Hand-over after the visit to a specialist maker of cleaning machines that sells through dealers. They want an autonomous industrial floor sweeper for warehouses that can't staff a night shift, and expect to build 200 a year.

**The work**
- Sweep at least 2,200 m² of open floor an hour, before overlap, for 4 h on a charge.
- Pick up grit, dust and scraps up to 30 mm high, and keep the dust inside.
- Hold 40 l gross and up to 20 kg of litter. A warehouse hand empties it without tools.
- Cross to the next aisle without sweeping on the way.

**The site**
- Dry halls, 5 to 40 °C, with ramps of 8 degrees. It must climb, stop and hold on them fully loaded.
- It passes under racking at 600 mm and through doors 850 mm wide. Its parking bay is 1,050 mm long. All limits include brushes and handles.
- 65 kg without litter, so that two people can load it into a van.
- It drives nose first onto the maker's present dock. Two sprung contacts meet it on its centre line, 194 and 232 mm above the floor. They reach 120 mm out over free floor and give 17 A to a 25.6 V battery. A full charge may take 3.5 h.

**Safety and service**
- IEC 63327 applies. People walk in the same aisles.
- Dealers replace brushes and filter on site with hand keys.

**Money**
- Factory cost near €7,500, with no more than €60,000 for tooling altogether.

The maker has a general metal shop with machining, welding, coating and assembly. Regular suppliers cover castings, forgings, extrusions, plastics, rubber, printed parts, electronics and catalogue drives.

The designer's answer:

**What has to share the axle line**

At 1 m/s, 2,200 m²/h needs a path 0.61 m wide. I aim for 0.70 m, which gives 0.70 × 1.0 × 3,600 = 2,520 m²/h. One roller that wide would leave 75 mm a side inside an 850 mm door, too little for its bearings, its drive and a wheel. So a 300 mm roller takes up the litter, and two 380 mm side brushes ahead of it push litter inward.

The roller can throw forward into a front hopper, or over its own top into a rear one. Forward is simpler, but it puts 20 kg of litter ahead of the drive axle, where it would add to the tipping at every hard stop. I throw over the top. The hopper then slides out at the tail, away from sensors and dock contacts.

The roller lies 6 mm ahead of the wheel axis, so the tunnel and its belt drive fill the middle. Only 36 mm remain between belt guard and left side plate, and no ordinary gearmotor fits there. I put the motors inside the wheels. Two casters at the tail complete the stance, since the brushes own the front.

The battery could lie over the tunnel or over the hopper. I estimate the centre of mass at 69 mm behind the axle and 237 mm up with the 11 kg battery at the rear. Moving it about 330 mm forward would cost 11 × 330 / 73.5 = 49 mm of that. It goes on the hopper's roof, and the lighter electronics go over the tunnel and ahead of it.

**Lifting litter, and lifting the brushes**

A 2 mm steel throw plate ends 35 mm above the floor, so 30 mm scraps pass under it. A natural rubber flap trails from it and stops what the roller flings forward. Litter rises between plate and bristles, follows a 30 degree ramp and enters the hopper through a 310 × 96 mm mouth.

A 150 W motor drives the roller through 15 and 60 teeth, at 750 rpm. With 50 N on the bristles and friction of 0.4, it needs 50 × 0.4 × 0.08 = 1.6 N m; 1.8 is there, 4.5 at peak. Motor and roller share one swing frame, so the belt keeps its length as the roller moves.

The side brushes tilt 14 degrees, so only their front edges sweep. Their 5 kg carrier puts at most about 15 N on each, or 15 × 0.4 × 0.19 = 1.1 N m, against 2.5 from each worm gearmotor.

A second actuator for the side brushes would give finer control. One is cheaper: two fingers on the swing frame carry the brush carrier, so a single 300 N actuator lifts everything. I estimate the weight asks 155 N of it. Raised, all bristles clear the floor by about 22 mm. A 12 mm slot in the lift lever lets the roller ride up over litter. Both frames hang on spherical bearings and adjustable screw-in pins, because a welded frame won't hold its width to a bearing's tolerance.

**Ninety-four kilograms on a ramp**

Loaded, the robot weighs about 93.5 kg. On 8 degrees it pulls 93.5 × 9.81 × sin 8° = 128 N, or 5.3 N m a wheel before rolling drag. Each hub motor gives 6 N m continuously and 15 at peak. Two 8 N m spring-applied brakes give 16 / 0.0825 = 194 N, 1.5 times the pull. From the top speed of 1.21 m/s, downhill, they need about 1.0 m.

Stronger brakes would be worse. The empty robot's casters lift at 721 × 69 / 237 = 210 N, just above what these deliver. Two anti-tip rollers, 21 mm off the floor, catch it when someone leans on the nose, or when hopper and battery are out.

The fixed axle is C45, 17 mm, bored 9 mm for the motor's lead. With half the loaded weight 47 mm out, bending at the clamp's notch is 459 × 47 / 396 = 54 MPa, against a yield of about 305. Shocks, cornering and fatigue at the notch's corner are still to be worked out. The clamp lies in that notch, so the axle can neither turn nor walk out. Wheel bearings are 6003 and 6001, one on each side of the tyre's centre.

**Metal and skin for two hundred a year**

The frame is laser-cut, folded S235, 2 to 6 mm, with one square tube across the nose, welded and powder coated. It needs no dies of its own, and a new hole costs next to nothing. The hinge bridge is S355. The front deck is 3 mm 5052 aluminium: it saves weight and spreads the electronics' heat.

Injection moulds for hood, nose, rear deck and two side panels would break the €60,000 limit. I form them from 3 mm ABS and rout them, which asks for draft, generous radii and bonded fixings. The rear corners need bosses inside, so they are moulded; I shape them alike either way up, and one mould serves both sides. The hopper is rotomoulded HDPE, 4 mm, stiffened by grooves. Small brackets that must follow the formed skins are printed in PA12.

Wheel axles, pivot pins and the roller shaft are turned from C45, bearing housings, hubs and rims from 6061. Skirts and foam seals are die-cut.

**Dust, current and stopping**

An 80 W fan draws hopper air through a 420 × 120 mm pleated filter, and a small motor with an off-centre weight shakes it clean. Foam seals close the electronics' bay against nose, side panels and wheel houses.

At an estimated 300 W, a 25.6 V, 50 Ah lithium iron phosphate battery runs 1,280 / 300 = 4.3 h. Nickel-plated copper bars meet the dock's contacts. A steel beam and rubber buffers behind the nose take the push.

Stop button, hood switch and hopper switch each have two channels to a safety relay. It opens two contactors in series, cuts the wheel driver's torque and drops the brakes. Lidar, three depth cameras and a sonar look ahead. Motors, sensors, relays and battery are bought.

Wheel leads run through the hollow axles. Leads to the swinging frames pass a foam-sealed window in the deck and hang in slack. The hood's harness crosses near its hinge in a loop.

**Building it and opening it again**

The frame is welded and coated first. Casters, actuator, brush carrier and swing frame go in from below, then throw plate, skirts and the finished wheels. Deck, battery, fan, filter and electronics follow from above, then the shells, and last the hopper and side brushes.

In service, four screws release each side brush. The roller is two half shells that come out forward once the throw plate is off, so its bearings stay put. Three M4 socket screws hold that plate from the front, in press-in nuts, since nuts on studs would need a spanner; a hex key reaches them with the side brushes off. The nuts' round bodies stand 2 mm into the litter's way, and the heads and washers of the flap's five screws about 3 mm off the rubber, so whether string catches on them is to be tested. Four thumb screws free the filter's lid. The hopper leaves by one turn catch, on rails that fall 3 degrees to the rear.

**Against the hand-over note**

- Area: 2,520 m²/h by calculation; bristle contact to be tested.
- Run time: not shown; 4.3 h if the 300 W estimate holds. At the brush loads above, roller, side brushes and fan take 126 + 28 + 80 = 234 W, and computer, lidar and cameras about 42 W more, before traction and motor losses. Four hours allow 1,280 / 4 = 320 W, so the power must be worked out; above that, the battery must grow or the brushes press less.
- Charge: 50 / 17 = 2.9 h by calculation; the taper at the end is to be tested.
- Hopper: 45 l gross against 40, met. The mouth's sill is 186 mm up, so how full it gets before litter falls back is to be tested, as is 20 kg on the rails.
- Scraps of 30 mm: they pass the plate; pick-up and dust to be tested. Drinks cans stay on the floor.
- Travel without sweeping: the bristles clear a level floor by about 22 mm, though the side brushes still touch at a ramp's foot. The flap keeps trailing, so whether it drags litter along is to be tested.
- Height: met, 540 mm of 600 at the lidar. Width: met, 762 mm of 850 over the brushes. Length: met, about 957 mm of 1,050 from the raised brushes to the catch.
- Ramp: holding met by calculation, factor 1.5; stopping in about 1.0 m is to be tested. The climb isn't shown: it leaves 0.7 N m a wheel, or 17 N in all, for rolling drag. Motor heating over the site's longest ramp must be worked out, then tested.
- Mass: missed. My estimate is 73.5 kg without harness and laser scanner, 13 % over. For the van, battery and hopper must come out first: without the battery alone, 73.5 − 11 = 62.5 kg remain before harness and scanner, so the stripped robot is still to be weighed. The battery slides out only once the filter, its lid and a strap are off, so I ask the maker whether that will do.
- Dock: contact heights met, 194 and 232 mm. The bars lie about 83 mm behind the raised brushes' front edge, within the contacts' reach.
- 5 to 40 °C: to be tested.
- IEC 63327: missed. There is no contact bumper, so protection rests on the sensors, and a hard stop comes close to pitching. A safety-rated laser scanner must stop the robot before it reaches anyone, through a safety relay with a fourth two-channel input, which adds cost and mass. The model below lacks both and can't be released without them. Still to be worked out are the scanner's place in the nose, with a clear view past the raised brushes, and a protective field that covers the downhill stop of about 1.0 m and the way run before the brakes bite. So is the protection of people behind the robot as it backs off the dock, since a scanner in the nose doesn't see them. A guessed 1 kg of scanner, 380 mm ahead of the axle, lets the empty robot's casters lift at (73.5 × 69 − 1 × 380) × 9.81 / 237 = 194 N, all that the brakes give, so the balance must be reworked with the scanner in place, and whether the anti-tip rollers catch a hard stop is to be tested.
- Tool-free emptying: met, by the turn catch and the hopper's handle. Hand keys: met, with hex keys for side brushes and roller, and thumb screws for the filter.
- Cost: neither the €7,500 nor the €60,000 for tooling is costed yet; both need suppliers' prices. Formed shells, one corner mould, laser-cut steel and a single lift serve it.

design.py (build123d, millimetres) builds the pieces and their assembly, and ends with product, the parts list, where each made piece names the folder of its shop programs. Its other words: bodies: what moves as one, the first standing still; joins: how the copies of a body hold; joints: a tree, each at 0 in the pose drawn; stops: copies that meet at the end of a range; loops: pins that close a linkage; couples: gears, screws, belts and cables; followers: pushed along until they touch; rolls: how it runs on the floor; cables: drawn only; order: each copy with the way it comes from, and how far; show: about six seconds of the product at work; along: threaded on before the wire is fixed; carries: the load of its use; yearly: how many are made in a year; spec: the ratings, loads, sizes and flows of such a product; drives: what moves each axis; tools: tool points with their payload. Part 1 of 5:

FILE: design.py
"""Autonomous industrial floor sweeper. x to its left, y to the rear, z up; the origin is on the floor under the drive axle."""

from functools import cache
from math import acos, asin, cos, hypot, pi, radians, sin, tan

from build123d import *


SIDES = (1, -1)
CUT, COMMON = Mode.SUBTRACT, Mode.INTERSECT
ON_FLOOR = (Align.CENTER, Align.CENTER, Align.MIN)
UNDER = (Align.CENTER, Align.CENTER, Align.MAX)
UP, DOWN, AFT, FORE, LEFT, RIGHT = (0, 0, 1), (0, 0, -1), (0, 1, 0), (0, -1, 0), (1, 0, 0), (-1, 0, 0)
CLEAR = {3: 3.4, 4: 4.5, 5: 5.5, 6: 6.6, 8: 9}  # ISO 273, medium
PITCH = {3: 0.5, 4: 0.7, 5: 0.8, 6: 1, 8: 1.25, 12: 1.75}
LEAD_IN, GLUE, TIGHT = 0.5, 0.04, 0.01  # chamfer; room for adhesive and a press fit, each a side
EDGE_BREAK = 0.3  # on the cut edges of plates that a hand meets
SEAT, HUB_SEAT = 0.005, 0.01  # a bearing's housing, each a side: K7, and N7 where the outer ring turns
BOND = 0.18  # adhesive on the side of a formed shell that no tool touches

# ---- Body ----
WALL, GAP, DRAFT, BLEND = 3, 1, 1.5, 10
HALF, NOSE, TAIL, NOSE_R, TAIL_R = 304, -406, 444, 128, 100
NOSE_SEAM, REAR_SEAM, CORNER_SEAM = -252, 334, 294
NOSE_HEIGHT, SKIRT, CORNER_TOP = 169, 76, CORNER_SEAM - GAP / 2
SEAM_Z, SEAM_SLOPE = 346, 5.2  # the hood's rim lies in one plane
# The band that leans in all round above the seam: height, half width at the tail, bow of the flanks, nose, tail, corner radii, half width at the nose
BAND = [(0, 303.5, 0.5, -408, 446, NOSE_R, TAIL_R, 303.5), (35, 274, 19, -387, 440, 90, 92, 261), (70, 238, 40, -357, 430, 80, 84, 232), (105, 198, 60, -323, 417, 80, 78, 200), (140, 156, 78, -286, 402, 84, 72, 156)]
# The crown: y, half width and height of the middle strip, fall of the wings at WING_X
WING_X = 260
CROWN = [(-430, 118, 372, 38), (-330, 126, 411, 38), (-220, 137, 447, 39), (-110, 147, 471, 38), (0, 153, 482, 37), (110, 159, 482, 35), (220, 164, 476, 31), (REAR_SEAM, 170, 465, 24), (400, 173, 448, 22), (470, 176, 417, 22)]
# The hollow brow across the nose: x, then y and z of its upper and of its lower edge
BROW = [(0, -333, 411, -420, 362), (60, -333, 411, -420, 362), (120, -332, 411, -419, 362), (180, -320, 404, -409, 348), (240, -287, 393, -383, 328), (300, -254, 400, -361, 340)]
BROW_HOLLOW = 7
BOSS_Y, BOSS_L, BOSS_W, BOSS_Z, BOSS_LEAN, BOSS_REAR_R = 46, 146, 82, 511, 33, 30
LIDAR_Y, LIDAR_Z, LIDAR_D, LIDAR_H, DOME_D = 21, 471, 54, 46, 42
POCKET_W, POCKET_Y, POCKET_Z, POCKET_REAR, POCKET_FLOOR, POCKET_SLOPE = 178, 162, 479, 246, 440, 50
POCKET_LEAN, POCKET_R = 16, 18
CONTROL_X, CONTROL_DOWN, CONTROL_HOLE = 55, 22, 22.3  # IEC 60947-5-1 panel hole
HINGE_X, HINGE_W, HINGE_LEAF, HINGE_T, KNUCKLE, HINGE_SLOPE, HINGE_SEAT_Z, HINGE_HOLES = 133, 40, 23, 2.5, 9, 8, 462.5, (11, 15)
HOOD_OPEN = 85  # where its gas springs end
DISH_W, DISH_L, DISH_DEPTH = 160, 48, 3
LIP_W, LIP_Y, LIP_Z, LIP_CHEEK = 400, 435, 449, (34, 4)  # a cheek at each end: its width, and how far it stands ahead
POD_BACK, POD_TIP, POD_FOOT = (52, -330, 411), (59, -420, 349), (87, -403, 318)  # half width, y, z
POD_WALL, POD_WINDOW = 2.5, (60, 15)
POD_TAIL, POD_LAND = (49, -346), (67.5, -380)  # half width, y: its edges end in a land on the brow, not in a feather
POD_OPENING = (96, 40, -379)
LAMP_X, LAMP_Z, LAMP_H, LAMP_W, LAMP_RECESS, LAMP_OUT = 174, 222, 100, 24, 3, 4
HEXAGON, HEXAGON_DEPTH = [(72, 161), (107, 211), (70, 252)], 9
BAR_Z, BAR_L, BAR_W, BAR_T, BAR_BASE, BAR_SCREWS = (194, 232), 95, 18, 8, 8, 60
EYE_Z, EYE_D, SONAR_X, SONAR_Z, SONAR_D, SONAR_SINK = 282, 12, -82, 286, 18, 3
GRILLE_Y, GRILLE_Z, GRILLE_L, GRILLE_PITCH, GRILLE_SLOT, GRILLE_SLOTS = -316, 238, 7, 5, 2.5, 7
GRILLE_SAW, GRILLE_SINK = 50, 9  # the slots end in a saw's arc
ARCH_R, FLARE_R, FLARE_OUT, RETURN, RETURN_DRAFT, RETURN_R = 90, 128, 7, 16, 5, (6, 4)  # the edges over wheel and side brush are turned in
SWEEP = [(-215, 146), (-155, 129), (-113, 60)]  # the panel's edge over the side brush
SCALLOP_START, SCALLOP_DEPTH, SCALLOP_LOW, SCALLOP_HIGH = 50, 15, (214, 250), (326, 362)
EAR_Y, EAR_Z, EAR_TILT, EAR_OUT, EAR_L, EAR_FLAT, EAR_WINDOW = 288, 306, 25, 12, 96, 2, (50, 16)
BLADE, BLADE_R, BLADE_OUT = [(-226, 308), (-166, 268), (-108, 303), (17, 317), (17, 331)], (4, 25, 60, 6, 6), 3  # the side lamp
PANEL_SCREWS = [(-236, 158), (-236, 286), (325, 355)]
CORNER_X, CORNER_DENT = 241, (12, 4, 110)  # the dent: from this angle, depth, lower end
DECK_DENT_END = 28  # on the rear deck it is a flute, to this angle
CORNER_BOSS, CORNER_DRAFT, CORNER_RIB, CORNER_POST, INSERT_D = 8.5, 1, (1.2, 402), 40, 5  # rib: thickness, from
WHEEL_R, TYRE_W, CAP_R, CAP_FLAT_R, CAP_SCREW_R, CAP_SCREWS = 82.5, 46, 67.5, 52, 59, 6
BRUSH_X, BRUSH_Y, BRUSH_H, BRUSH_TILT, DISC_R = 191, -302, 94, 14, 72
BRUSH_R = 190  # two cones of 400 would run through each other
CASTER_X, CASTER_Y, CASTER_R, CASTER_TRAIL, CASTER_HOLES = 264, 364, 25, 18, (26, 40)

# ---- Frame; pairs are y, z ----
PLATE, SHEET, LUG_T, CARRIER_T, EAR_T = 4, 2, 6, 3, 3
CLINCH = {4: (5.4, 7.9), 5: (6.4, 8.7)}  # self-clinching nuts: shank, body
FRAME_X, FRAME_NOSE, FRAME_TAIL, FRAME_FOOT, WELD_LAND = 240, -365, 425, 62, 5
FRAME_CHIN = [(FRAME_NOSE, 208), (-262, 172), (-170, 138), (-122, 138), (-96, 70)]  # clears the side brushes
FRAME_TOE = [(-163, 52), (-163, 28), (-135, 28), (-100, 42), (0, 28)]  # reaches under them, and on round the brake
TIP_ROLLER, TIP_R, TIP_W = (-150, 41), 20, 14  # clears a step of 20 and the foot of an 8 degree ramp
BEAM, BEAM_Z, NOSE_POST, NOSE_POST_X, BUFFER_Z = (20, 1.5), 250, (24, 140), 60, (194, 226)  # tube: size, wall; post: width, lower end
SIDE_WINDOWS = [(-140, 230, 130, 80), (-254, 224, 66, 52), (27, 214, 66, 100)]  # the first to reach the roller's motor: y, z, length, height
DECK_Z, DECK_T, DECK_X, DECK_NOSE, DECK_R, ROOF_Z, ROOF_FLANGE, BULKHEAD_Y = 290, 3, 286, -384, 108, 340, (380, 26), 84
DECK_TAB, DECK_TAB_Y = 20, {1: (-345, -245, 10), -1: (-345, -195, 10)}  # its size; where they stand on each side
SPLASH_Y, SEAL_LAP, SEAL_PRESS = 130, 12, 2  # the wheel house's rear wall; how far a foam seal lies on the deck, and is drawn into the shell
OUTRIGGER_W, OUTRIGGER_RISE, TAB_ROOT, SILL_T, KEY_HOLE = 16, 24, 24, 6, 12
RAIL_X, RAIL_Z, RAIL_T, RAIL_SLOPE, RAIL_KNEE, RAIL_RAMP = 212, 104, 4, 3, 402, (30, 32)  # lead-in: length, angle
TUNNEL_X, TUNNEL_Y, TUNNEL_Z, TUNNEL_R, TUNNEL_RAMP, SHAFT_SLOT = 160, -12, 119, 94, 30, (-32, 16, 124)
TUNNEL_FOOT, TUNNEL_LIP = 26, 100  # lower edge of its sides and of its cover
THROW_KNEE, THROW_NOSE, THROW_SCREWS = 80, (-140, 56), (-125, 0, 125)  # the throw plate flares forward under the side brushes
MOUTH_W, MOUTH_H, MOUTH_Z = 310, 96, 234  # its top lies at the end of the tunnel's ramp
SKIRT_T, SKIRT_Z, SKIRT_SCREW_Z, STRIP_W = 3, (3, 40), 33, 14
LONG_SKIRT, SIDE_SKIRT = (306, (-125, 0, 125)), (222, (-95, 95))  # length, screws
LONG_STRIP = (296, LONG_SKIRT[1])  # short enough for the tumbler
FLAP_LEAN, FLAP_SEAT, FLAP_SCREWS = 30, (14, 24), (-136, -68, 0, 68, 136)  # seat: its screws and its edge, from the throw plate's nose
BLOCK, NOSE_BLOCK_X, NOSE_BLOCK_Y, PANEL_BLOCK_Y = (24, 18, 14), 125, -270, 300  # bonded into the shells
BRIDGE_X, BRIDGE_W, BRIDGE_T, BRIDGE_R, PAD = 206, 24, 6, 10, (34, 13)
LUG_H, LUG_R, PIN_D, PIN_HOLE, FORK_W = 37, 9, 6, 6.3, 17.5
CORNER_LEVELS = (150, SKIRT + CORNER_TOP - 150)  # the screws' heads lie in the grooves of the hopper's sides
CORNER_SEATS = [(out, y, z) for out, y in ((0, 415), (CORNER_POST, 350)) for z in CORNER_LEVELS]  # the front bosses stand on posts, so that all are short
CORNER_SCREWS = [seat[1:] for seat in CORNER_SEATS]

# ---- Hub motor; z runs outward from the frame's inner face, x down ----
AXLE_D, AXLE_SEAT, AXLE_END, AXLE_FLAT, SEAT_FLAT = 17, 21, 12, 7, 9
AXLE_START, AXLE_BORE, AXLE_BORE_L, AXLE_MOUTH, LEAD_HOLE, LEAD_Z = -22, 9, 78, 14, 7, 52
CLAMP_T, CLAMP_W, CLAMP_H, CLAMP_GAP, CLAMP_SCREW, CLAMP_CAP = 20, 110, 68, 0.5, 16.5, (20, 52)
CLAMP_BOLTS = [(x, s * y) for x, y in ((-38, 45), (-56, 20)) for s in SIDES]
BRAKE, BRAKE_PCD, BRAKE_GRIP, ROTOR = (100, 47, 17), 90, 8.5, (78, 6.5, 10)  # slim 8 N m size: outside, bore, thickness; rotor: diameter, from, to
BRAKE_HUB, RELEASE, RELEASE_Z, RELEASE_TURN = (28, 36, 6, 12), (225, 14, 3), 13, 15  # square, across corners, from, to; lever: length, width, thickness
ENCODER, ENCODER_SEAT, STATOR_HUB = (60, 36), 1, 32
COVER_Z, RIM_Z, BEARING_Z, COLLAR_Z, CAP_Z, CAP_SEAT_Z = 22.5, (28, 63), (28, 68), (63, 66), (70, 79), 68.5
RIM_BORE, RIM_STEP, STATOR_D, MAGNET_Z, BOSS_D, SEAL_D = 108, 106, 95, (34, 58), 44, 28
B6003, B6001, B6202 = (17, 35, 10, 22.8), (12, 28, 8, 17.1), (15, 35, 11, 21.4)  # bore, outside, width, inner ring

# ---- Roller, lift and side brush drives; pairs are y, z ----
ROLLER, ROLLER_R, ROLLER_L, CORE_D, ROLLER_ROWS, ROW_TWIST, CORE_SCREW = (-6, 90), 80, 300, 50, 8, 16, 110
SWING, TUBE_D, TUBE_BORE, TUBE_X = (-150, 160), 20, 15, 235
GE8 = (8, 16, 8, 5, 13)  # spherical plain bearing, ISO 12240-1: bore, outside, widths of inner and outer ring, sphere
GE8_SEAT = GE8[1] - 3 * TIGHT  # a press fit
PIVOT_D, PIVOT_OUT, PIVOT_FLATS, WELD_NUT = 12, 26, (9, 7), (19, 10, 14.8)  # flats: across, length; DIN 929: across flats, height, pilot
# At 0 the side brushes just touch. At SWEEPING the roller is pressed 3 onto the floor and the side brushes sweep 700 wide; the rest of the stroke takes up wear
LIFT_RANGE, SWEEPING, SWING_RANGE, CARRIER_RANGE = (-7, 13), 7.6, (-9, 5), (-3, 6)
ARM_X, IDLER_R, HOUSING_D, HOUSING_FLANGE, HOUSING_PCD = 166, 46, 42, (64, 6), 53
SHAFT_D, SHAFT_FLAT, SHAFT_FLAT_L, SHOULDER_X, PULLEY_X, PULLEY_W, PULLEY_HUB = 20, 6.5, 15, 165, 181, 20, 10
TEETH, BELT_PITCH, BELT_W, BELT_CENTRES = (15, 60), 5, 15, 195.5  # HTD 585-5M
MOTOR_W, MOTOR_L, MOTOR_HOLES, MOTOR_SHAFT, MOTOR_SLIDE = 57, 100, 47, 8, 8  # NEMA 23
GUARD_R, GUARD_W, GUARD_POSTS, PLUG_D = (19, 55), 32, (46, 106), 8  # the belt, 3.8 thick, passes between rims and band; the posts stand so far from the motor
LEVER_L, LEVER_SLOT, ACTUATOR_Y = 85, 12, -345
FINGER, FINGER_X, CARRIER, CARRIER_X, BOSS_LENGTH = (42, 20), 215, (-40, 205), 225, 16
CARRIER_H, CARRIER_W, CARRIER_WINDOW, GEARBOX, GEARBOX_HOLES, OUTPUT_D = 126, 80, (270, 44), (64, 64, 42), 48, 12
DISC_T, HUB_FLANGE, HUB_D, HUB_L, HUB_PIN, HUB_PCD = 10, (70, 8), 30, 30, (4, 19), 52  # pin: diameter, height

# ---- Hopper, filter, fan ----
HOPPER_X, HOPPER_KEEL, HOPPER_Y, HOPPER_Z, HOPPER_WALL, HOPPER_R = 235, 208, (94, 446), (22, 328), 4, 8  # 45 l
HOPPER_NOSE, HOPPER_TOP, HOPPER_GROOVE, GROOVE_Z = (30, 10), (412, 116, 402), (100, 4), 194  # lead-in: length, taper; opening: width, from, to
GRIP_W, GRIP_H, GRIP_DEPTH, HANDLE_Z, HANDLE_L, HANDLE_H, CARRY_BAR = 150, 56, 58, 244, 120, 52, (20, 302)  # bar: diameter, height
END_GROOVE, END_GROOVE_Z = (16, 5, 4), 150  # width, radius, depth
FILTER, FILTER_Y, SEAL_W, FOAM, SQUEEZED = (420, 120, 38), 164, 10, 6, 4  # soft polyurethane foam, 4 kPa as squeezed
BULB, HOPPER_PLAY = (12, 11), 1  # hollow seal: width, free height; it is squeezed to 8
LID_H, LID_WALL, LID_NOSE, LID_DENT, SPACERS = 35, 2.5, (56, -64), (148, 48, 158, 20), [(s * 228, y) for s in SIDES for y in (118, 210)]  # dent: width, length, y, depth
FAN_Y, FAN_R, FAN_INLET, FAN_EARS, MOUNT = -5, 78, 92, [(-80, 46), (80, 46), (46, -80)], 15
FAN_GRILLE, FAN_OUTLET = (7, 10), (60, 100)  # slot, pitch; width, reach
DUCT_L, DUCT_DROP, DUCT_WALL, DUCT_EAR = 54, 48, 2, 8
SHAKER_X, SHAKER_W, SHAKER_SCREWS, SHAKER_Z, SHAKER_D, SHAKER_HOLES, WEIGHT = 116, 30, 78, 15, 24, 17, (20, 16, 5)  # weight: diameter, length, throw
LATCH_Z, CATCH_L, CATCH_W, CATCH_RAMP, BACK_SCREW_X = 356, 46, 40, 4, 150

# ---- Electrics: each unit's x, y, then its width, length, height and number of sockets ----
BATTERY, BATTERY_Y, MAT = (400, 178, 92), 319, (3, 2)  # 6.5 l for 1280 Wh; mat: free, squeezed
STRAP_W, STRAP_Y, STRAP_SCREW_X, STRAP_STOP = 18, (300, 390), 214, (60, 18)  # stop: width, depth
COMPUTER = (-105, -268, 140, 116, 48, 9)
WHEEL_DRIVER = (155, 10, 90, 130, 32, 7)
BRUSH_DRIVERS = [(x, y, 54, 96, 28, 4) for x, y in ((-125, 28), (-186, 28), (-200, -130))]
CONVERTER = (-120, -135, 56, 74, 26, 4)
FUSE_BLOCK = (100, -150, 54, 134, 30, 11)
MAIN_FUSE = (220, -60, 28, 76, 24, 5)
CONTACTORS = [(x, y, 44, 66, 56, 3) for x, y in ((212, -190), (163, -180))]
SAFETY_RELAY = (-212, -272, 60, 124, 32, 10)
ISOLATOR = (163, -102, 50, 70, 36, 2)
CHARGE_SOCKET = (214, -128, 36, 52, 22, 2)
CHARGE_RELAY = (205, -305, 34, 74, 34, 4)
REED, REED_AT, REED_HOLES, REED_GAP = (36, 26, 13), (-150, -348), 22, 3  # the hood's switch, and its actuator above it
UNIT_EAR, SOCKET = 11, (10, 8, 6)
BOARD, BOARD_AT, BOARD_HOLES, STANDOFF = (150, 100, 1.6), (90, -275), (140, 90), (4.2, 10)
LAMP_BOARD, LAMP_HOLES, LAMP_POCKET, LENS_FLANGE, LENS_BACK = (100, 22, 1.6), 88, (76, 16, 3), 4, 9
BLADE_BOARD, BLADE_HOLES, BLADE_POCKET, BLADE_AT = (256, 22, 1.6), 244, (224, 16, 3), (-93, 313)
SLEEVE, CONTACT_BLOCK, SONAR_L = (7, 14, 2), (30, 40, 8, 48), 50  # shank, flange, its thickness; width, height, from and to behind the panel
DECK_NOTCHES = [(SONAR_X, 28, -336), (0, 24, -370)]  # for sonar and docking camera: x, width, end
CAMERA, CAMERA_HOLES, STRAP_T, CAMERA_POST = (62, 22, 20), 44, 3, (12, 18)
USB_SOCKET, USB_WAY = (8.4, 2.6, 6.2), (15, 9)  # USB-C, and room for its moulded plug
CAMERA_GLASS = (46, 14, 2.4)
SPEAKER, SPEAKER_EARS, LIDAR_SCREW_R = (44, 44, 34), 58, 20
LIDAR_PLATE, LIDAR_WAY, CRADLE_FOOT, CRADLE_SCREW_R = (120, 140), 14, (76, 7), 33  # the way passes the lidar's plug; foot: diameter, height
DECK_WINDOW, WINDOW_LEADS = (-3, -184, 100, 24), {"roller": (20, 6), "actuator": (36, 4), 0: (-26, 5), 1: (-42, 5)}  # x, y, width, length; each lead's x and diameter
WHEEL_LEAD, BRAKE_LEAD, SPEAKER_LEAD, PLUG_WAY = (226, 60, 6), (253, 72, 4), (266, GRILLE_Y, 4), 16  # through the deck: x, y, diameter; the hole that their plugs pass
BAR_LEADS, LAMP_LEAD, NOSE_LEAD_Y = (BAR_SCREWS / 2, -17), 146, -390  # down behind the nose: x, x, y
GROMMET_LIP, PORT_D, TIE = 1.5, 6.4, (19, 4.5)  # tie mount: width, height
SPRING_X, SPRING_FOOT, SPRING_HEAD, SPRING_TUBE, SPRING_PAD = 222, (260, 420), (-30, 432), (15, 170), (30, 120)
STRIKE_Y, MAGNET, KEEPER, KEEPER_HOLES = -345, (20, 5), (56, 26), 40
HOPPER_SWITCH, HOPPER_STOP, SENSOR_HOLE = (-80, 308), (195, 126), 12.5  # x, z


def leaning(origin, angle):
    """A level plane, turned about x: by a positive angle it rises toward the rear."""
    return Plane(origin, LEFT, (0, -sin(radians(angle)), cos(radians(angle))))


def axial(point, way, across=None):
    """A place whose z axis points that way."""
    return Plane(origin=point, x_dir=across, z_dir=way).location


def athwart(x, at):
    """A place whose z axis points to the left; its x and y are the robot's y and z."""
    return axial((x, *at), LEFT, AFT)


def on(plane, x, y, z=0):
    return plane.location * Location((x, y, z))


def grid(width, length):
    return [(s * width / 2, t * length / 2) for s in SIDES for t in SIDES]


def ring(radius, count, start=0):
    return [(radius * cos(radians(start + 360 * k / count)), radius * sin(radians(start + 360 * k / count))) for k in range(count)]


def rail_height(y):
    return RAIL_Z - (y - HOPPER_Y[0]) * tan(radians(RAIL_SLOPE))


def seam_height(y):
    return SEAM_Z + y * tan(radians(SEAM_SLOPE))


FLIP = Rotation(180, 0, 0)
SEAM = leaning((0, 0, SEAM_Z), SEAM_SLOPE)
FRONT = Plane.XZ.offset(-NOSE)
HINGE_SEAT = leaning((0, REAR_SEAM, HINGE_SEAT_Z), -HINGE_SLOPE)
CONSOLE = leaning((0, POCKET_Y + CONTROL_DOWN * cos(radians(POCKET_SLOPE)), POCKET_Z - CONTROL_DOWN * sin(radians(POCKET_SLOPE))), -POCKET_SLOPE)
EAR = leaning((HALF + EAR_OUT, EAR_Y, EAR_Z), EAR_TILT)
BRUSH = leaning((0, BRUSH_Y, BRUSH_R * sin(radians(BRUSH_TILT))), BRUSH_TILT)
BACK = leaning(SEAM.from_local_coords((0, BAND[0][4], 0)), DRAFT - 90)  # the rear deck's back wall; its y points down
POD_FACE = Plane((Vector(0, *POD_TIP[1:]) + Vector(0, *POD_FOOT[1:])) / 2, LEFT, (0, POD_FOOT[2] - POD_TIP[2], POD_TIP[1] - POD_FOOT[1]))
EAR_FACE = Plane(EAR.from_local_coords((-11.5, -11.5, 0)), EAR.z_dir, EAR.x_dir - EAR.y_dir)
MOTOR = (ROLLER[0] - BELT_CENTRES * cos(pi / 4), ROLLER[1] + BELT_CENTRES * sin(pi / 4))
LID_Z = ROOF_Z + FILTER[2] + 2 * SQUEEZED
RAIL = leaning((0, HOPPER_Y[0], RAIL_Z), -RAIL_SLOPE)
OUTER_X, DECK_UNDER, ROOF_UNDER, SILL_Z = FRAME_X + PLATE, DECK_Z - DECK_T, ROOF_Z - PLATE, SKIRT + SILL_T
UNITS = [COMPUTER, WHEEL_DRIVER, *BRUSH_DRIVERS, CONVERTER, FUSE_BLOCK, MAIN_FUSE, *CONTACTORS, SAFETY_RELAY, ISOLATOR, CHARGE_SOCKET, CHARGE_RELAY]


# ======== Ways of building that many pieces share ========


def prism(plane, points, length):
    """A polygon drawn out to both sides of its plane."""
    with BuildPart() as body:
        with BuildSketch(plane):
            Polygon(*points, align=None)
        extrude(amount=length / 2, both=True)
    return body.part


def chamfered(profile):
    """A half section as radius and z; a third number chamfers that corner."""
    points = []
    for k, (r, z, *size) in enumerate(profile):
        beside = [Vector(profile[(k + step) % len(profile)][:2]) - Vector(r, z) for step in (-1, 1)]
        points += [(r + way.X * size[0] / way.length, z + way.Y * size[0] / way.length) for way in beside] if size else [(r, z)]
    return points


def turned(profile):
    """A body of revolution about z."""
    with BuildPart() as body:
        with BuildSketch(Plane.XZ):
            Polygon(*chamfered(profile), align=None)
        revolve(axis=Axis.Z)
    return body.part


def sleeve(outside, bore, z0, z1):
    return turned([(bore / 2, z0), (outside / 2, z0), (outside / 2, z1), (bore / 2, z1)])


def bent(plane, points, thickness, width, *radii):
    """A strip that is bent along a centre line; the inside radii are its thickness unless given."""
    with BuildLine() as centre:
        FilletPolyline(*points, radius=[r + thickness / 2 for r in radii or [thickness] * (len(points) - 2)])
    start = Vector(points[0])
    across = (Vector(points[1]) - start).normalized().rotate(Axis.Z, 90) * thickness / 2
    with BuildPart() as strip:
        with BuildSketch(plane):
            add(Shell.sweep(Edge.make_line(start - across, start + across), centre.wire()).faces())
        extrude(amount=width / 2, both=True)
    return strip.part


def flat(outline, thickness):
    with BuildPart() as blank:
        with BuildSketch():
            add(outline)
        extrude(amount=thickness)
    return blank.part


def rounded(width, length, radius, at=(0, 0), front=None):
    with BuildSketch() as outline:
        with Locations(at):
            Rectangle(width, length)
        fillet(outline.vertices().group_by(Axis.Y)[0], front or radius)
        fillet(outline.vertices().filter_by(lambda v: v.Y > at[1] + length / 2 - 0.01), radius)
    return outline.sketch


def softened(points, radius):
    """A polygon with rounded corners; radius is one for all, or one for each."""
    with BuildSketch() as outline:
        Polygon(*points, align=None)
        for corner, r in zip(points, radius if isinstance(radius, tuple) else [radius] * len(points)):
            if r:
                fillet(outline.vertices().sort_by_distance((*corner, 0))[0], r)
    return outline.sketch


def both_sides(half):
    return [*half, *((-x, y) for x, y in half[::-1])]


def link(a, b, ra, rb):
    """Two discs and the web between their tangents."""
    a, b = Vector(a), Vector(b)
    way, angle = (b - a).normalized(), acos((ra - rb) / (b - a).length) * 180 / pi
    up, down = way.rotate(Axis.Z, angle), way.rotate(Axis.Z, -angle)
    with BuildSketch() as outline:
        with BuildLine():
            ThreePointArc(a + up * ra, a - way * ra, a + down * ra)
            Line(a + down * ra, b + down * rb)
            ThreePointArc(b + down * rb, b + way * rb, b + up * rb)
            Line(b + up * rb, a + up * ra)
        make_face()
    return outline.sketch


def bores(places, diameter, depth):
    """Round holes into the piece in hand, against the z axis of each place."""
    with Locations(*places):
        Cylinder(diameter / 2, depth, align=UNDER, mode=CUT)


def discs(points, diameter):
    """Round holes in the sketch in hand."""
    with Locations(*points):
        Circle(diameter / 2, mode=CUT)


def tapered(plane, outline, depth, lean):
    """A body that widens by lean as it runs depth under the plane; outline(grow) is its section."""
    with BuildPart() as body:
        for down in (0, depth):
            with BuildSketch(plane.offset(-down)):
                add(outline(down * tan(radians(lean))))
        loft(ruled=True)
    return body.part


def grown(solid, by):
    with BuildPart() as body:
        add(solid)
        if by:
            offset(amount=by, kind=Kind.ARC if by > 0 else Kind.INTERSECTION)
    return body.part


def mirrored(part):
    with BuildPart() as twin:
        add(part)
        mirror(about=Plane.YZ, mode=Mode.REPLACE)
    return twin.part


# ======== The skin. Each body takes an inset: 0 gives the outside, WALL the room within ========


def slope(rows, k, value):
    """How much longer an inset is in the plane of row k than square to the face."""
    a, b = rows[max(k - 1, 0)], rows[min(k + 1, len(rows) - 1)]
    return hypot(1, (value(b) - value(a)) / (b[0] - a[0]))


def band_plan(end, bow, nose, tail, nose_r, tail_r, start):
    with BuildSketch() as plan:
        with BuildLine():
            for s in SIDES:
                ThreePointArc((s * start, nose), (s * (end + bow), (nose + tail) / 2), (s * end, tail))
            Line((-start, nose), (start, nose))
            Line((-end, tail), (end, tail))
        make_face()
        fillet(plan.vertices().group_by(Axis.Y)[0], nose_r)
        fillet(plan.vertices().group_by(Axis.Y)[-1], tail_r)
    return plan.sketch


def band_row(k, inset):
    _, end, bow, nose, tail, nose_r, tail_r, start = BAND[k]
    side, waist, front, rear, cheek = (inset * slope(BAND, k, f) for f in (lambda r: r[1] + r[2] / 4, lambda r: r[1] + r[2], lambda r: r[3], lambda r: r[4], lambda r: r[7] + r[2] / 4))
    return end - side, bow + side - waist, nose + front, tail - rear, nose_r - cheek, tail_r - side, start - cheek


@cache
def band(inset):
    with BuildPart() as body:
        for k, row in enumerate(BAND):
            with BuildSketch(SEAM.offset(row[0])):
                add(band_plan(*band_row(k, inset)))
        loft()
    return body.part


def apron(inset, depth, shift=0):
    """The wall under the band, with its draft; shift leans it forward."""
    end, bow, nose, tail, nose_r, tail_r, start = band_row(0, inset)
    with BuildPart() as body:
        for down in (0, depth):
            grow, ahead = down * tan(radians(DRAFT)), down * tan(radians(shift))
            with BuildSketch(SEAM.offset(-down)):
                add(band_plan(end + grow, bow, nose - grow - ahead, tail + grow - ahead, nose_r + grow, tail_r + grow, start + grow))
        loft(ruled=True)
    return body.part


@cache
def crown(inset):
    with BuildPart() as body:
        for k, (y, strip, height, fall) in enumerate(CROWN):
            top, run = height - inset * slope(CROWN, k, lambda r: r[2]), WING_X - strip
            wing = lambda t: (strip + t * run, top - fall * t * (1 + t) / 2 - inset * (hypot(1, fall * (0.5 + t) / run) - 1) * t / 1.6)
            edge = wing((HALF + 10 - strip) / run)
            with BuildSketch(Plane.XZ.offset(-y)):
                with BuildLine():
                    for s in SIDES:
                        ThreePointArc((s * strip, top), (s * wing(0.8)[0], wing(0.8)[1]), (s * edge[0], edge[1]))
                    Line((-strip, top), (strip, top))
                    Polyline(edge, (edge[0], 200), (-edge[0], 200), (-edge[0], edge[1]))
                make_face()
        loft()
    return body.part


@cache
def brow(inset):
    """What is cut away above the nose."""
    rows = [(-x, *rest) for x, *rest in BROW[:0:-1]] + BROW
    with BuildPart() as body:
        for k, (x, y1, z1, y0, z0) in enumerate(rows):
            along = Vector(y1 - y0, z1 - z0)
            up = along.normalized().rotate(Axis.Z, 90)
            middle = Vector((y0 + y1) / 2, (z0 + z1) / 2) - up * inset * slope(rows, k, lambda r: up.dot(Vector(r[1] + r[3], r[2] + r[4])) / 2)
            low, high = (middle + along * t + up * BROW_HOLLOW * (4 * t * t - 1) for t in (-0.85, 0.85))
            with BuildSketch(Plane.YZ.offset(x)):
                with BuildLine():
                    ThreePointArc(low, middle - up * BROW_HOLLOW, high)
                    Polyline(high, high + up * 90, low + up * 90, low)
                make_face()
        loft()
    return body.part


def lidar_boss(inset):
    less = inset * (1 - sin(radians(BOSS_LEAN))) / cos(radians(BOSS_LEAN))
    outline = lambda g: rounded(BOSS_W + 2 * (g - less), BOSS_L + 2 * (g - less), BOSS_REAR_R + g - less, (0, BOSS_Y), BOSS_W / 2 - 1 + g - less)
    with BuildPart() as body:
        add(tapered(Plane.XY.offset(BOSS_Z - inset), outline, 45, BOSS_LEAN))
        fillet(body.edges().group_by(Axis.Z)[-1], 8 - inset)
    return body.part


def recess(plane, width, length, radius, depth, lean, inset):
    """A shallow dent, width x length at its floor, which lies depth under the plane."""
    more = inset * (1 - sin(radians(lean))) / cos(radians(lean))
    floor = Plane(plane.offset(-depth - inset).origin, plane.x_dir, -plane.z_dir)
    return tapered(floor, lambda g: rounded(width + 2 * (g + more), length + 2 * (g + more), radius + g + more), depth + inset + 8, lean)


def control_pocket(inset):
    """The console in front, a ramp behind it, and two sides that blend into the ramp."""
    foot = Vector(0, POCKET_Y + (POCKET_Z - POCKET_FLOOR) / tan(radians(POCKET_SLOPE)) + 8, POCKET_FLOOR)
    ramp = Plane(foot, LEFT, (0, foot.Z - POCKET_Z + 5, POCKET_REAR - foot.Y))
    with BuildPart() as body:
        with Locations((0, POCKET_Y, POCKET_Z)):
            Box(2 * POCKET_W, 400, 120)
        split(bisect_by=ramp)
        for s in SIDES:
            split(bisect_by=Plane((s * POCKET_W / 2, 0, POCKET_Z + 3), z_dir=(-s, 0, tan(radians(POCKET_LEAN)))))
        fillet(body.edges().filter_by(lambda e: e.center().Y > POCKET_Y + 20 and abs(e.center().X) > 1 and e.bounding_box().size.Z > 1), POCKET_R)
        split(bisect_by=CONSOLE)
        split(bisect_by=Plane.XY.offset(POCKET_FLOOR))
    return grown(body.part, inset)


def hinge_seats(inset):
    return [recess(Plane(on(HINGE_SEAT, s * HINGE_X, 0)), HINGE_W + 2, 2 * HINGE_LEAF + 2, 2, 0, 55, inset) for s in SIDES]


@cache
def top_skin(inset):
    with BuildPart() as body:
        add(band(inset))
        add(crown(inset), mode=COMMON)
        add(hinge_seats(inset), mode=CUT)
    return body.part


@cache
def hood_skin(inset):
    with BuildPart() as body:
        add(top_skin(inset))
        add(brow(inset), mode=CUT)
        add(lidar_boss(inset))
        fillet(body.edges(Select.NEW), BLEND + inset)
        add(control_pocket(inset), mode=CUT)
    return body.part


def hood_scrap():
    """What is trimmed off the hood, on the plane of its rim. Seen from the side, its rear edge stands upright."""
    _, strip, height, fall = next(row for row in CROWN if row[0] == REAR_SEAM)
    at = lambda z: SEAM.to_local_coords(Vector(0, REAR_SEAM - GAP / 2, z)).Y
    with BuildSketch() as scrap:
        Polygon(*both_sides([(strip, at(height - 2 * WALL)), (WING_X + 4, at(height - fall - 2 * WALL)), (HALF + 6, at(SEAM_Z + 20)), (HALF + 40, at(SEAM_Z + 20)), (HALF + 40, TAIL + 40)]), align=None)
        add(rounded(*POD_OPENING[:2], 11, (0, POD_OPENING[2])))
    return scrap.sketch


HOOD_SCREWS, DECK_SCREWS = ([on(HINGE_SEAT, s * HINGE_X + t * HINGE_HOLES[0], side * HINGE_HOLES[1]) for s in SIDES for t in SIDES] for side in (-1, 1))
CONTROLS = [on(CONSOLE, x, 0) for x in (CONTROL_X, 0, -CONTROL_X)]
LIDAR_HOLE = Location((0, LIDAR_Y, BOSS_Z))
LATCH, *BACK_SCREWS = (on(BACK, x, BACK.origin.Z - LATCH_Z) for x in (0, BACK_SCREW_X, -BACK_SCREW_X))


def make_hood():
    with BuildPart() as hood:
        add(hood_skin(0))
        add(hood_skin(WALL), mode=CUT)
        with BuildSketch(SEAM):
            add(hood_scrap())
        extrude(amount=200, both=True, mode=CUT)
        bores([LIDAR_HOLE * Pos(Z=1)], LIDAR_D + 1, WALL + 2)
        bores([at * Pos(Z=1) for at in CONTROLS], CONTROL_HOLE, WALL + 2)
        bores([at * Pos(Z=1) for at in HOOD_SCREWS], CLEAR[4], WALL + 2)
    return hood.part


def lip(inset, cheek=0):
    """The lip across the tail; or, for cheek 1 and -1, the raised end on that side."""
    ahead = abs(cheek) * LIP_CHEEK[1]
    with BuildPart() as body:
        add(prism(Plane.YZ, [(LIP_Y - 70 - ahead, LIP_Z - 36), (LIP_Y - 70 - ahead, LIP_Z - 60), (LIP_Y + 3, LIP_Z - 60), (LIP_Y, LIP_Z), (LIP_Y - 9 - ahead, LIP_Z)], LIP_W + 20))
        for s in SIDES:
            split(bisect_by=Plane((s * LIP_W / 2, 0, LIP_Z), z_dir=(s, 0, tan(radians(4)))), keep=Keep.BOTTOM)
        if cheek:
            split(bisect_by=Plane((cheek * (LIP_W / 2 - LIP_CHEEK[0]), LIP_Y - 9 - ahead, LIP_Z), z_dir=(cheek, 0.5, -0.9)))
    return grown(body.part, -inset)


def deck_dent(inset):
    """The corner's dent runs on up the rear deck. It deepens upward, and so has draft."""
    x, y = HALF - TAIL_R, TAIL - TAIL_R
    angle, depth, _ = CORNER_DENT
    low, rim, r = CORNER_SEAM - 30, seam_height(TAIL), TAIL_R - inset
    with BuildPart() as dent:
        with BuildSketch(Plane.XZ.offset(-y)):
            Polygon((x + r + depth, low), (x + r + 20, low), (x + r + 20, rim + 30), (x + r - depth - 2 * depth * 30 / (rim - low), rim + 30), align=None)
        revolve(axis=Axis((x, y, 0), UP), revolution_arc=90)
        for turn, s in zip((angle, DECK_DENT_END), SIDES):
            edge = Vector(x, y, rim) + Vector(TAIL_R, 0).rotate(Axis.Z, turn)
            split(bisect_by=Plane(edge, z_dir=Vector(1, s, 0.1).rotate(Axis.Z, turn)).offset(-inset))
    return [dent.part, mirrored(dent.part)]


@cache
def deck_skin(inset):
    with BuildPart() as body:
        add(top_skin(inset))
        add(apron(inset, 120, SEAM_SLOPE))
        add(lip(inset))
        fillet(body.edges(Select.NEW).filter_by(lambda e: e.center().Y < LIP_Y - 12 and e.bounding_box().size.X > 10), BLEND + inset)
        add([lip(inset, s) for s in SIDES])
        add(deck_dent(inset), mode=CUT)
        add(recess(leaning((0, REAR_SEAM, HINGE_SEAT_Z + 2), -13), DISH_W, 2 * DISH_L, 30, DISH_DEPTH, 55, inset), mode=CUT)
    return body.part


def hopper_way():
    """The notch in the rear deck through which the hopper comes out, as x and z."""
    return rounded(2 * CORNER_X, 120, 8, (0, HOPPER_Z[1] + 4 - 60))


def make_rear_deck():
    with BuildPart() as deck:
        add(deck_skin(0))
        add(deck_skin(WALL), mode=CUT)
        split(bisect_by=Plane.XY.offset(CORNER_SEAM + GAP / 2))
        split(bisect_by=Plane.XZ.offset(-REAR_SEAM - GAP / 2), keep=Keep.BOTTOM)
        with BuildSketch(Plane.XZ.offset(-TAIL)):
            add(hopper_way())
        extrude(amount=40, both=True, mode=CUT)
        bores([at * Pos(Z=1) for at in DECK_SCREWS + BACK_SCREWS], CLEAR[4], WALL + 2)
        bores([LATCH * Pos(Z=1)], CLEAR[5], WALL + 2)
    return deck.part


@cache
def corner_skin(inset):
    """It leaves its mould along x, and is the same either way up."""
    x, y = HALF - TAIL_R, TAIL - TAIL_R
    angle, depth, low = CORNER_DENT
    high, r, more = SKIRT + CORNER_TOP - low, TAIL_R - inset, inset * depth / 20
    with BuildPart() as dent:
        with BuildSketch(Plane.XZ.offset(-y)):
            Polygon((x + r + 1, low - 10 - more), (x + r + 1, high + 10 + more), (x + r - depth, high - 10 + more), (x + r - depth, low + 10 - more), align=None)
        revolve(axis=Axis((x, y, 0), UP), revolution_arc=90)
        edge = Vector(x, y) + Vector(TAIL_R, 0).rotate(Axis.Z, angle)
        split(bisect_by=Plane(edge, z_dir=(tan(radians(5)), 1, 0)).offset(-inset))
    with BuildPart() as body:
        with BuildSketch(Plane.XY.offset(SKIRT - 20)):
            add(rounded(2 * (HALF - inset), 600, r, (0, TAIL - inset - 300)))
        extrude(amount=CORNER_TOP - SKIRT + 40)
        add(dent.part, mode=CUT)
    return body.part


CORNER_BOSSES = [Plane(axial((OUTER_X + out, y, z), LEFT)) for out, y, z in CORNER_SEATS]


def corner_cores():
    """The seat of each insert, and the cored hole on to the wall."""
    with BuildPart() as cores:
        with BuildSketch(*CORNER_BOSSES):
            Circle(INSERT_D / 2)
        extrude(amount=6.5)
        with BuildSketch(*(seat.offset(6.5) for seat in CORNER_BOSSES)):
            Circle(INSERT_D / 2)
        extrude(amount=50, taper=CORNER_DRAFT)
        add(corner_skin(WALL - 0.5), mode=COMMON)
    return cores.part


@cache
def make_rear_corner():
    with BuildPart() as corner:
        with BuildSketch(*CORNER_BOSSES):
            Circle(CORNER_BOSS / 2)
        extrude(amount=HALF - OUTER_X, taper=-CORNER_DRAFT)
        for z in CORNER_LEVELS:  # ribs, which bear on the side plate
            with BuildSketch(Plane.YZ.offset(OUTER_X)):
                with Locations((CORNER_RIB[1], z)):
                    Rectangle(TAIL - CORNER_RIB[1], CORNER_RIB[0], align=(Align.MIN, Align.CENTER))
            extrude(amount=HALF - OUTER_X, taper=-CORNER_DRAFT)
        add(corner_skin(WALL / 2), mode=COMMON)
        add(corner_skin(0) - corner_skin(WALL))
        add(corner_cores(), mode=CUT)
        split(bisect_by=Plane.YZ.offset(CORNER_X))
        split(bisect_by=Plane.XZ.offset(-REAR_SEAM - GAP / 2), keep=Keep.BOTTOM)
        for z, s in zip((SKIRT, CORNER_TOP), SIDES):  # the edges have draft
            split(bisect_by=Plane((CORNER_X, 0, z), z_dir=(-tan(radians(CORNER_DRAFT)), 0, s)))
    return corner.part


def hexagon(inset):
    def outline(grow):
        with BuildSketch() as floor:
            Polygon(*HEXAGON, *((-x, z) for x, z in HEXAGON[::-1]), align=None)
            offset(amount=grow + more - HEXAGON_DEPTH, kind=Kind.INTERSECTION)
            fillet(floor.vertices(), 10 + grow + more)
            mirror(about=Plane.XZ, mode=Mode.REPLACE)
        return floor.sketch

    more = inset * tan(pi / 8)
    return tapered(Plane((0, NOSE + HEXAGON_DEPTH + inset, 0), (1, 0, 0), (0, 1, 0)), outline, HEXAGON_DEPTH + inset + 4, 45)


def nose_plan(inset):
    half = lambda y: HALF - inset + (y - NOSE_SEAM) * tan(radians(DRAFT))
    return softened(both_sides([(half(NOSE + inset), NOSE + inset), (half(-150), -150)]), (NOSE_R - inset, 0, 0, NOSE_R - inset))


@cache
def nose_skin(inset):
    with BuildPart() as body:
        with BuildSketch(Plane.XY.offset(60)):
            add(nose_plan(inset))
        extrude(amount=SEAM_Z)
        add(hexagon(inset), mode=CUT)
        add([recess(Plane(on(FRONT, s * LAMP_X, LAMP_Z)), LAMP_W + 8, LAMP_H + 14, LAMP_W / 2 + 3.5, LAMP_RECESS, 55, inset) for s in SIDES], mode=CUT)
    return body.part


def lamp_windows():
    with BuildSketch() as windows:
        with Locations(*((s * LAMP_X, LAMP_Z) for s in SIDES)):
            SlotOverall(LAMP_H + 0.4, LAMP_W + 0.4, rotation=90)
    return windows.sketch


def grille_saw(side):
    """From where to where the saw's centre runs for a slot, as x and y."""
    centre = Vector(HALF - NOSE_R - 1, NOSE + NOSE_R)
    ends = [centre + Vector((NOSE_R - GRILLE_SINK + GRILLE_SAW / 2), 0).rotate(Axis.Z, (GRILLE_Y + t * GRILLE_L / 2 - centre.Y) / NOSE_R * 180 / pi) for t in SIDES]
    return [(side * p.X, p.Y) for p in ends]


GRILLE_LEVELS = [GRILLE_Z + (k - GRILLE_SLOTS // 2) * GRILLE_PITCH - GRILLE_SLOT / 2 for k in range(GRILLE_SLOTS)]
BARS = [on(FRONT, 0, z, -HEXAGON_DEPTH) for z in BAR_Z]
BAR_HOLES = [at * Pos(s * BAR_SCREWS / 2, 0) for at in BARS for s in SIDES]
EYE, SONAR = on(FRONT, 0, EYE_Z), on(FRONT, SONAR_X, SONAR_Z)


def make_nose_shell():
    with BuildPart() as nose:
        add(nose_skin(0))
        add(nose_skin(WALL), mode=CUT)
        split(bisect_by=SEAM.offset(-GAP - NOSE_HEIGHT))
        split(bisect_by=SEAM.offset(-GAP), keep=Keep.BOTTOM)
        split(bisect_by=Plane.XZ.offset(-NOSE_SEAM + GAP / 2))
        with BuildSketch(FRONT):
            add(lamp_windows())
        extrude(amount=-20, mode=CUT)
        bores([EYE], EYE_D + 0.5, WALL + 1)
        bores([SONAR], SONAR_D + 0.5, WALL + 1)
        bores(BAR_HOLES, SLEEVE[0] + 0.5, WALL + 1)
        with BuildSketch(*(Plane.XY.offset(z) for z in GRILLE_LEVELS)):
            for s in SIDES:
                add(link(*grille_saw(s), GRILLE_SAW / 2, GRILLE_SAW / 2))
        extrude(amount=GRILLE_SLOT, mode=CUT)
    return nose.part

def scallop(inset):
    """The long hollow that clears the side camera's view."""
    rate = SCALLOP_DEPTH / (EAR_Y - SCALLOP_START)
    with BuildPart() as body:
        for y, low, high in zip((SCALLOP_START - 30, EAR_Y + 20), SCALLOP_LOW, SCALLOP_HIGH):
            depth, low, high = (y - SCALLOP_START) * rate + inset, low - inset * 2**0.5, high + inset * 2**0.5
            with BuildSketch(Plane.XZ.offset(-y)):
                Polygon((HALF - depth, low + depth), (HALF + 8, low - 8), (HALF + 8, high + 8), (HALF - depth, high - depth), align=None)
        loft(ruled=True)
        split(bisect_by=EAR_FACE.offset(-inset))
        fillet(body.edges().filter_by(lambda e: e.center().Y > SCALLOP_START and e.bounding_box().min.X < HALF - inset - 5), 3 + 1.5 * inset)  # the sheet thins over these edges
    return body.part


def ear(inset):
    """The side camera's pod: its window faces forward, outward and a little down."""
    with BuildPart() as body:
        add(prism(EAR, [(0, 0), (-22, 42), (-22, -22)], EAR_L + 60))
        split(bisect_by=Plane.YZ.offset(HALF + EAR_OUT - EAR_FLAT), keep=Keep.BOTTOM)
        for s in SIDES:
            split(bisect_by=Plane(EAR.offset(s * EAR_L / 2).origin, z_dir=EAR.z_dir * s + EAR.x_dir * 0.6), keep=Keep.BOTTOM)
    return grown(body.part, -inset)


@cache
def reliefs(out, inset):
    """Where the panel stands back from the wheel and from the side brush, as y and z, so far out from its face."""
    grow = inset + out * tan(radians(RETURN_DRAFT))
    with BuildSketch() as wheel:
        with Locations((0, WHEEL_R)):
            Circle(ARCH_R + grow)
    with BuildSketch() as brush:
        with BuildLine():
            ThreePointArc(*SWEEP)
            Polyline(SWEEP[2], (SWEEP[0][0], SWEEP[2][1]), SWEEP[0])
        make_face()
        fillet(brush.vertices(), 6)
        offset(amount=grow)
    return wheel.sketch, brush.sketch


@cache
def flank_skin(inset):
    with BuildPart() as body:
        add(tapered(Plane.YZ.offset(HALF - inset), lambda g: rounded(640 + 2 * g, 430 + 2 * g, 20 + g, (40, 185)), 40, 30))
        add(ear(inset))
        add(scallop(inset), mode=CUT)
        with Locations(on(Plane.YZ, 0, WHEEL_R, HALF - inset)):
            Cone(FLARE_R, ARCH_R - 10, FLARE_OUT * (FLARE_R - ARCH_R + 10) / (FLARE_R - ARCH_R), align=ON_FLOOR)
        for k, radius in enumerate(RETURN_R):
            with BuildPart(mode=CUT) as well:
                for out in (-RETURN - inset, RETURN):
                    with BuildSketch(Plane.YZ.offset(HALF + out)):
                        add(reliefs(out, inset)[k])
                loft(ruled=True)
                if inset:
                    fillet(well.edges().group_by(Axis.X)[0], inset + 0.8)
            fillet(body.edges(Select.NEW), radius - inset)
    return body.part


def blade(grow=0):
    with BuildSketch() as outline:
        add(softened(BLADE, BLADE_R))
        if grow:
            offset(amount=grow)
    return outline.sketch


def panel_outline():
    """The side panel as y and z, with the windows of its lamp and its camera."""
    y0, y1 = NOSE_SEAM + GAP / 2, REAR_SEAM - GAP / 2
    window, lip_end = EAR_FACE.offset(-WALL / 2).origin, (SWEEP[0][0] + 16, SWEEP[0][1] - 7)
    with BuildSketch() as outline:
        Polygon(lip_end, (lip_end[0], SKIRT), (y1, SKIRT), (y1, seam_height(y1) - GAP), (y0, seam_height(y0) - GAP), (y0, seam_height(y0) - GAP - NOSE_HEIGHT), align=None)
        add(list(reliefs(-RETURN, -1.5)), mode=CUT)
        add(blade(0.2), mode=CUT)
        with Locations((window.Y, window.Z)):
            RectangleRounded(*EAR_WINDOW, 7.5, rotation=90 + EAR_TILT, mode=CUT)
        discs(PANEL_SCREWS, CLEAR[4])
    return outline.sketch


@cache
def make_side_panel_left():
    with BuildPart() as panel:
        add(flank_skin(0))
        add(flank_skin(WALL), mode=CUT)
        with BuildSketch(Plane.YZ.offset(HALF - 30)):
            add(panel_outline())
        extrude(amount=50, mode=COMMON)
    return panel.part


def make_side_panel_right():
    return mirrored(make_side_panel_left())


def pod_body(inset):
    with BuildPart() as wedge:
        add(prism(Plane.YZ, [POD_BACK[1:], POD_TIP[1:], POD_FOOT[1:], (POD_FOOT[1] + 14, POD_FOOT[2] - 4), (POD_BACK[1], POD_FOOT[2] - 4)], 2 * POD_FOOT[0] + 160))
        for s in SIDES:
            a, b, c = (Vector(s * x, y, z) for x, y, z in (POD_BACK, POD_TIP, POD_FOOT))
            split(bisect_by=Plane(a, z_dir=(b - a).cross(c - a) * s), keep=Keep.BOTTOM)
        if inset:
            offset(amount=-inset, kind=Kind.INTERSECTION)
        top = wedge.faces().sort_by(lambda f: f.normal_at().Z)[-1]
        fillet(top.edges().filter_by(lambda e: abs(e.center().X) > 1), 8 - inset)
    return wedge.part


def make_camera_pod():
    with BuildPart() as pod:
        add(pod_body(0))
        add(pod_body(POD_WALL), mode=CUT)
        add(hood_skin(0), mode=CUT)
        split(bisect_by=SEAM.offset(1))
        split(bisect_by=Plane.XZ.offset(-POD_TAIL[1]))
        for s in SIDES:  # the land along each flank
            with BuildSketch(Plane.XY.offset(POD_TIP[2])):
                Polygon(*((s * x, y) for x, y in (POD_TAIL, POD_LAND, (POD_FOOT[0], POD_LAND[1]), (POD_FOOT[0], POD_TAIL[1]))), align=None)
            extrude(amount=POD_BACK[2] - POD_TIP[2], dir=(0, 0, 1), mode=CUT)
        with BuildSketch(POD_FACE):
            SlotOverall(*POD_WINDOW)
        extrude(amount=-POD_WALL, mode=CUT)
    return pod.part


# ======== The welded frame ========

WHEELS = [axial((s * FRAME_X, 0, WHEEL_R), (s, 0, 0), DOWN) for s in SIDES]
CASTERS = [Location((s * CASTER_X, CASTER_Y, SKIRT)) for s in SIDES]
CASTER_BOLTS = [at * Pos(*p) for at in CASTERS for p in grid(*CASTER_HOLES)]
SPEAKERS = [axial((s * OUTER_X, GRILLE_Y, GRILLE_Z), (s, 0, 0), UP) for s in SIDES]
FILTER_WAY = (FILTER[0] - 2 * SEAL_W, FILTER[1] - 2 * SEAL_W)
STRAP_SCREWS = [(s * STRAP_SCREW_X, y) for y in STRAP_Y for s in SIDES]
FAN_MOUNTS = [(x, FAN_Y + y) for x, y in FAN_EARS]
BOARD_POSTS = [(BOARD_AT[0] + x, BOARD_AT[1] + y) for x, y in grid(*BOARD_HOLES)]
DUCT_X, DUCT_Y = FAN_OUTLET[0] / 2 - FAN_R, FAN_Y - FAN_OUTLET[1] - 1.5 - DUCT_L / 2
DUCT_SCREWS = [(DUCT_X + FAN_OUTLET[0] / 2 + DUCT_WALL + DUCT_EAR, DUCT_Y), (DUCT_X, DUCT_Y + DUCT_L / 2 + DUCT_EAR)]
BRAKE_SCREWS = ring(BRAKE_PCD / 2, 4, 45)
DECK_BOLTS = [(s * (FRAME_X - DECK_TAB / 2), y) for s in SIDES for y in DECK_TAB_Y[s]]
GUARD_SPOTS = [(MOTOR[0] + along * cos(pi / 4), MOTOR[1] - along * sin(pi / 4)) for along in GUARD_POSTS]
BEAM_FRONT, BEAM_HALF = FRAME_NOSE - BEAM[0], OUTER_X + WELD_LAND - BEAM[0] / 2

# Each mounting block's z axis is its screw's, and its y axis points to the shell, or down on the chin blocks
REACH = WALL + BLOCK[1] / 2
NOSE_BLOCKS = [Location((s * NOSE_BLOCK_X, NOSE + REACH, DECK_UNDER), 180) for s in SIDES]
NOSE_BLOCKS += [Location((s * (HALF - WALL + (NOSE_BLOCK_Y - NOSE_SEAM) * tan(radians(DRAFT))), NOSE_BLOCK_Y, DECK_UNDER), -s * (90 + DRAFT)) * Pos(Y=-BLOCK[1] / 2) for s in SIDES]
PANEL_BLOCKS = [Location((s * (HALF - REACH), PANEL_BLOCK_Y, SILL_Z), s * 90) * FLIP for s in SIDES]
CHIN_BLOCKS = [axial((s * NOSE_POST_X, BEAM_FRONT - PLATE, NOSE_POST[1] + 10), AFT, LEFT) for s in SIDES]


def plan_of(places):
    return [(at.position.X, at.position.Y) for at in places]


def unit_holes(width, length):
    """Where a cased unit is screwed down by its ears."""
    return grid(width - 16, length - UNIT_EAR) if width > 60 else [(0, s * (length - UNIT_EAR) / 2) for s in SIDES]


REED_SCREWS, KEEPER_SCREWS = ([(s * apart / 2, 0) for s in SIDES] for apart in (REED_HOLES, KEEPER_HOLES))
UNIT_SCREWS = [(x + u, y + v) for x, y, width, length, *_ in UNITS for u, v in unit_holes(width, length)]
UNIT_SCREWS += [(x + u, y) for (x, y), holes in ((REED_AT, REED_SCREWS), ((0, STRIKE_Y), KEEPER_SCREWS)) for u, _ in holes]


def make_side_plate():
    step = BULKHEAD_Y + SHEET
    edge = [*FRAME_CHIN, *FRAME_TOE, (step, FRAME_FOOT), (step, SILL_Z), (FRAME_TAIL, SILL_Z), (FRAME_TAIL, ROOF_UNDER), (BULKHEAD_Y, ROOF_UNDER), (BULKHEAD_Y, DECK_UNDER), (FRAME_NOSE, DECK_UNDER)]
    about_axle = lambda points: [(y, WHEEL_R - x) for x, y in points]
    with BuildPart() as plate:
        with BuildSketch():
            add(softened(edge, (10, 40, 40, 20, 8, 10, 10, 30, 60, 55, 5, 0, 0, 0, 0, 0, 0)))
            add([rounded(length, height, 15, (y, z)) for y, z, length, height in SIDE_WINDOWS], mode=CUT)
            discs([(0, WHEEL_R)], AXLE_D + 0.3)  # locates the axle
            discs([*about_axle(CLAMP_BOLTS), TIP_ROLLER], CLEAR[8])
            discs([SWING, CARRIER], WELD_NUT[2] + 0.2)
            discs(GUARD_SPOTS[1:], KEY_HOLE)
            discs(CORNER_SCREWS, CLEAR[4])
            discs([(GRILLE_Y, GRILLE_Z + s * SPEAKER_EARS / 2) for s in SIDES], 4)  # M4
            discs(about_axle(BRAKE_SCREWS), 4)  # M4
        extrude(amount=PLATE)
    return plate.part


def make_sill():
    """Carries a caster, and floors the room behind the wheel house. It steps back for the lead-in of the hopper's rail."""
    land, wide, front, tail = FRAME_X - WELD_LAND, HALF - WALL - 1, SPLASH_Y - WELD_LAND, TAIL - WALL - 1
    with BuildPart() as sill:
        with BuildSketch():
            add(rounded(2 * wide, tail - front, TAIL_R - WALL - 1, (0, (front + tail) / 2), 3))
            Polygon((land, 0), (HALF, 0), (HALF, TAIL), (FRAME_X, TAIL), (FRAME_X, RAIL_KNEE), (land, RAIL_KNEE - WELD_LAND), align=None, mode=COMMON)
            discs(plan_of(CASTER_BOLTS[:4]), CLEAR[6])
            discs(plan_of(PANEL_BLOCKS[:1]), CLEAR[4])
        extrude(amount=SILL_T)
    return sill.part


def make_splash_plate():
    """The wheel house's rear wall, from the sill up to the deck; as x and z."""
    with BuildPart() as plate:
        with BuildSketch():
            with Locations((OUTER_X, SILL_Z)):
                Rectangle(DECK_X - OUTER_X, DECK_UNDER - SILL_Z, align=(Align.MIN, Align.MIN))
        extrude(amount=SHEET)
    return plate.part


def make_deck_tab():
    """Its hole is drilled and tapped after welding, from a jig that lies against the bulkhead."""
    with BuildPart() as tab:
        with BuildSketch():
            add(rounded(DECK_TAB, DECK_TAB, 0.5, front=5))
            discs([(0, 0)], 4)  # M4
        extrude(amount=-PLATE)
    return tab.part


def make_weld_nut():
    with BuildPart() as nut:
        add(make_nut(PIVOT_D, *WELD_NUT[:2]))
        add(sleeve(WELD_NUT[2], PIVOT_D, -1.2, 0))
    return nut.part


def make_hopper_rail():
    """It falls to the rear, so that the hopper meets its top seal only on the last 60 of its way; the bent end picks the hopper up from the floor."""
    length, angle = RAIL_RAMP
    front, knee = (Vector(y, rail_height(y) - RAIL_T / 2 / cos(radians(RAIL_SLOPE))) for y in (HOPPER_Y[0], RAIL_KNEE))
    return bent(Plane.YZ, [front, knee, knee + Vector(length, 0).rotate(Axis.Z, -angle)], RAIL_T, FRAME_X - RAIL_X)


def make_nose_beam():
    """A square tube across the front edges of the side plates; the mitres clear the nose's corners."""
    size, wall = BEAM
    with BuildPart() as beam:
        with BuildSketch(Plane.YZ):
            RectangleRounded(size, size, 2 * wall)
            RectangleRounded(size - 2 * wall, size - 2 * wall, wall, mode=CUT)
        extrude(amount=OUTER_X + size, both=True)
        for s in SIDES:
            split(bisect_by=Plane((s * BEAM_HALF, 0, 0), z_dir=(-s, 1, 0)))
    return beam.part


def make_nose_post():
    """Hangs from the beam behind the charging bars, and holds the nose's lower edge; about that screw."""
    width, foot = NOSE_POST
    screw = CHIN_BLOCKS[0].position.Z
    top = BEAM_Z + BEAM[0] / 2 - WELD_LAND
    with BuildPart() as post:
        with BuildSketch():
            add(rounded(width, top - foot, 3, (0, screw - (top + foot) / 2)))
            discs([(0, 0)], CLEAR[4])
        extrude(amount=PLATE)
    return post.part


def make_tip_stud():
    """About the side plate's inner face."""
    return turned([*shank(8, 16), (4, 0), (7, 0), (7, 2), (5, 2), (5, TIP_W + 2.2), (7, TIP_W + 2.2), (7, TIP_W + 4, LEAD_IN), (0, TIP_W + 4)])


def make_tip_roller():
    """Takes the nose if someone leans on it, or if hopper and battery are out."""
    with BuildPart() as roller:
        with BuildSketch(Plane.XZ):
            add(softened([(5.05, 2.1), (TIP_R, 2.1), (TIP_R, TIP_W + 2.1), (5.05, TIP_W + 2.1)], (0, 3, 3, 0)))
        revolve(axis=Axis.Z)
    return roller.part


def make_bulkhead():
    tunnel = TUNNEL_X + SHEET + WELD_LAND
    with BuildPart() as bulkhead:
        with BuildSketch():
            Polygon(*both_sides([(tunnel, TUNNEL_FOOT), (RAIL_X, FRAME_FOOT), (FRAME_X, FRAME_FOOT), (FRAME_X, ROOF_UNDER)]), align=None)
            add(rounded(MOUTH_W, MOUTH_H, 10, (0, MOUTH_Z)), mode=CUT)
            discs([(x, SKIRT_SCREW_Z) for x in LONG_SKIRT[1]], CLEAR[4])
            discs([HOPPER_SWITCH], SENSOR_HOLE)
        extrude(amount=SHEET)
    return bulkhead.part


LEVER_WAY = (FRAME_X + RELEASE_Z + RELEASE[2] / 2, 2 * ((DECK_Z + FOAM - WHEEL_R) * tan(radians(RELEASE_TURN / 2)) + RELEASE[1] / 2 + 2))  # x, length
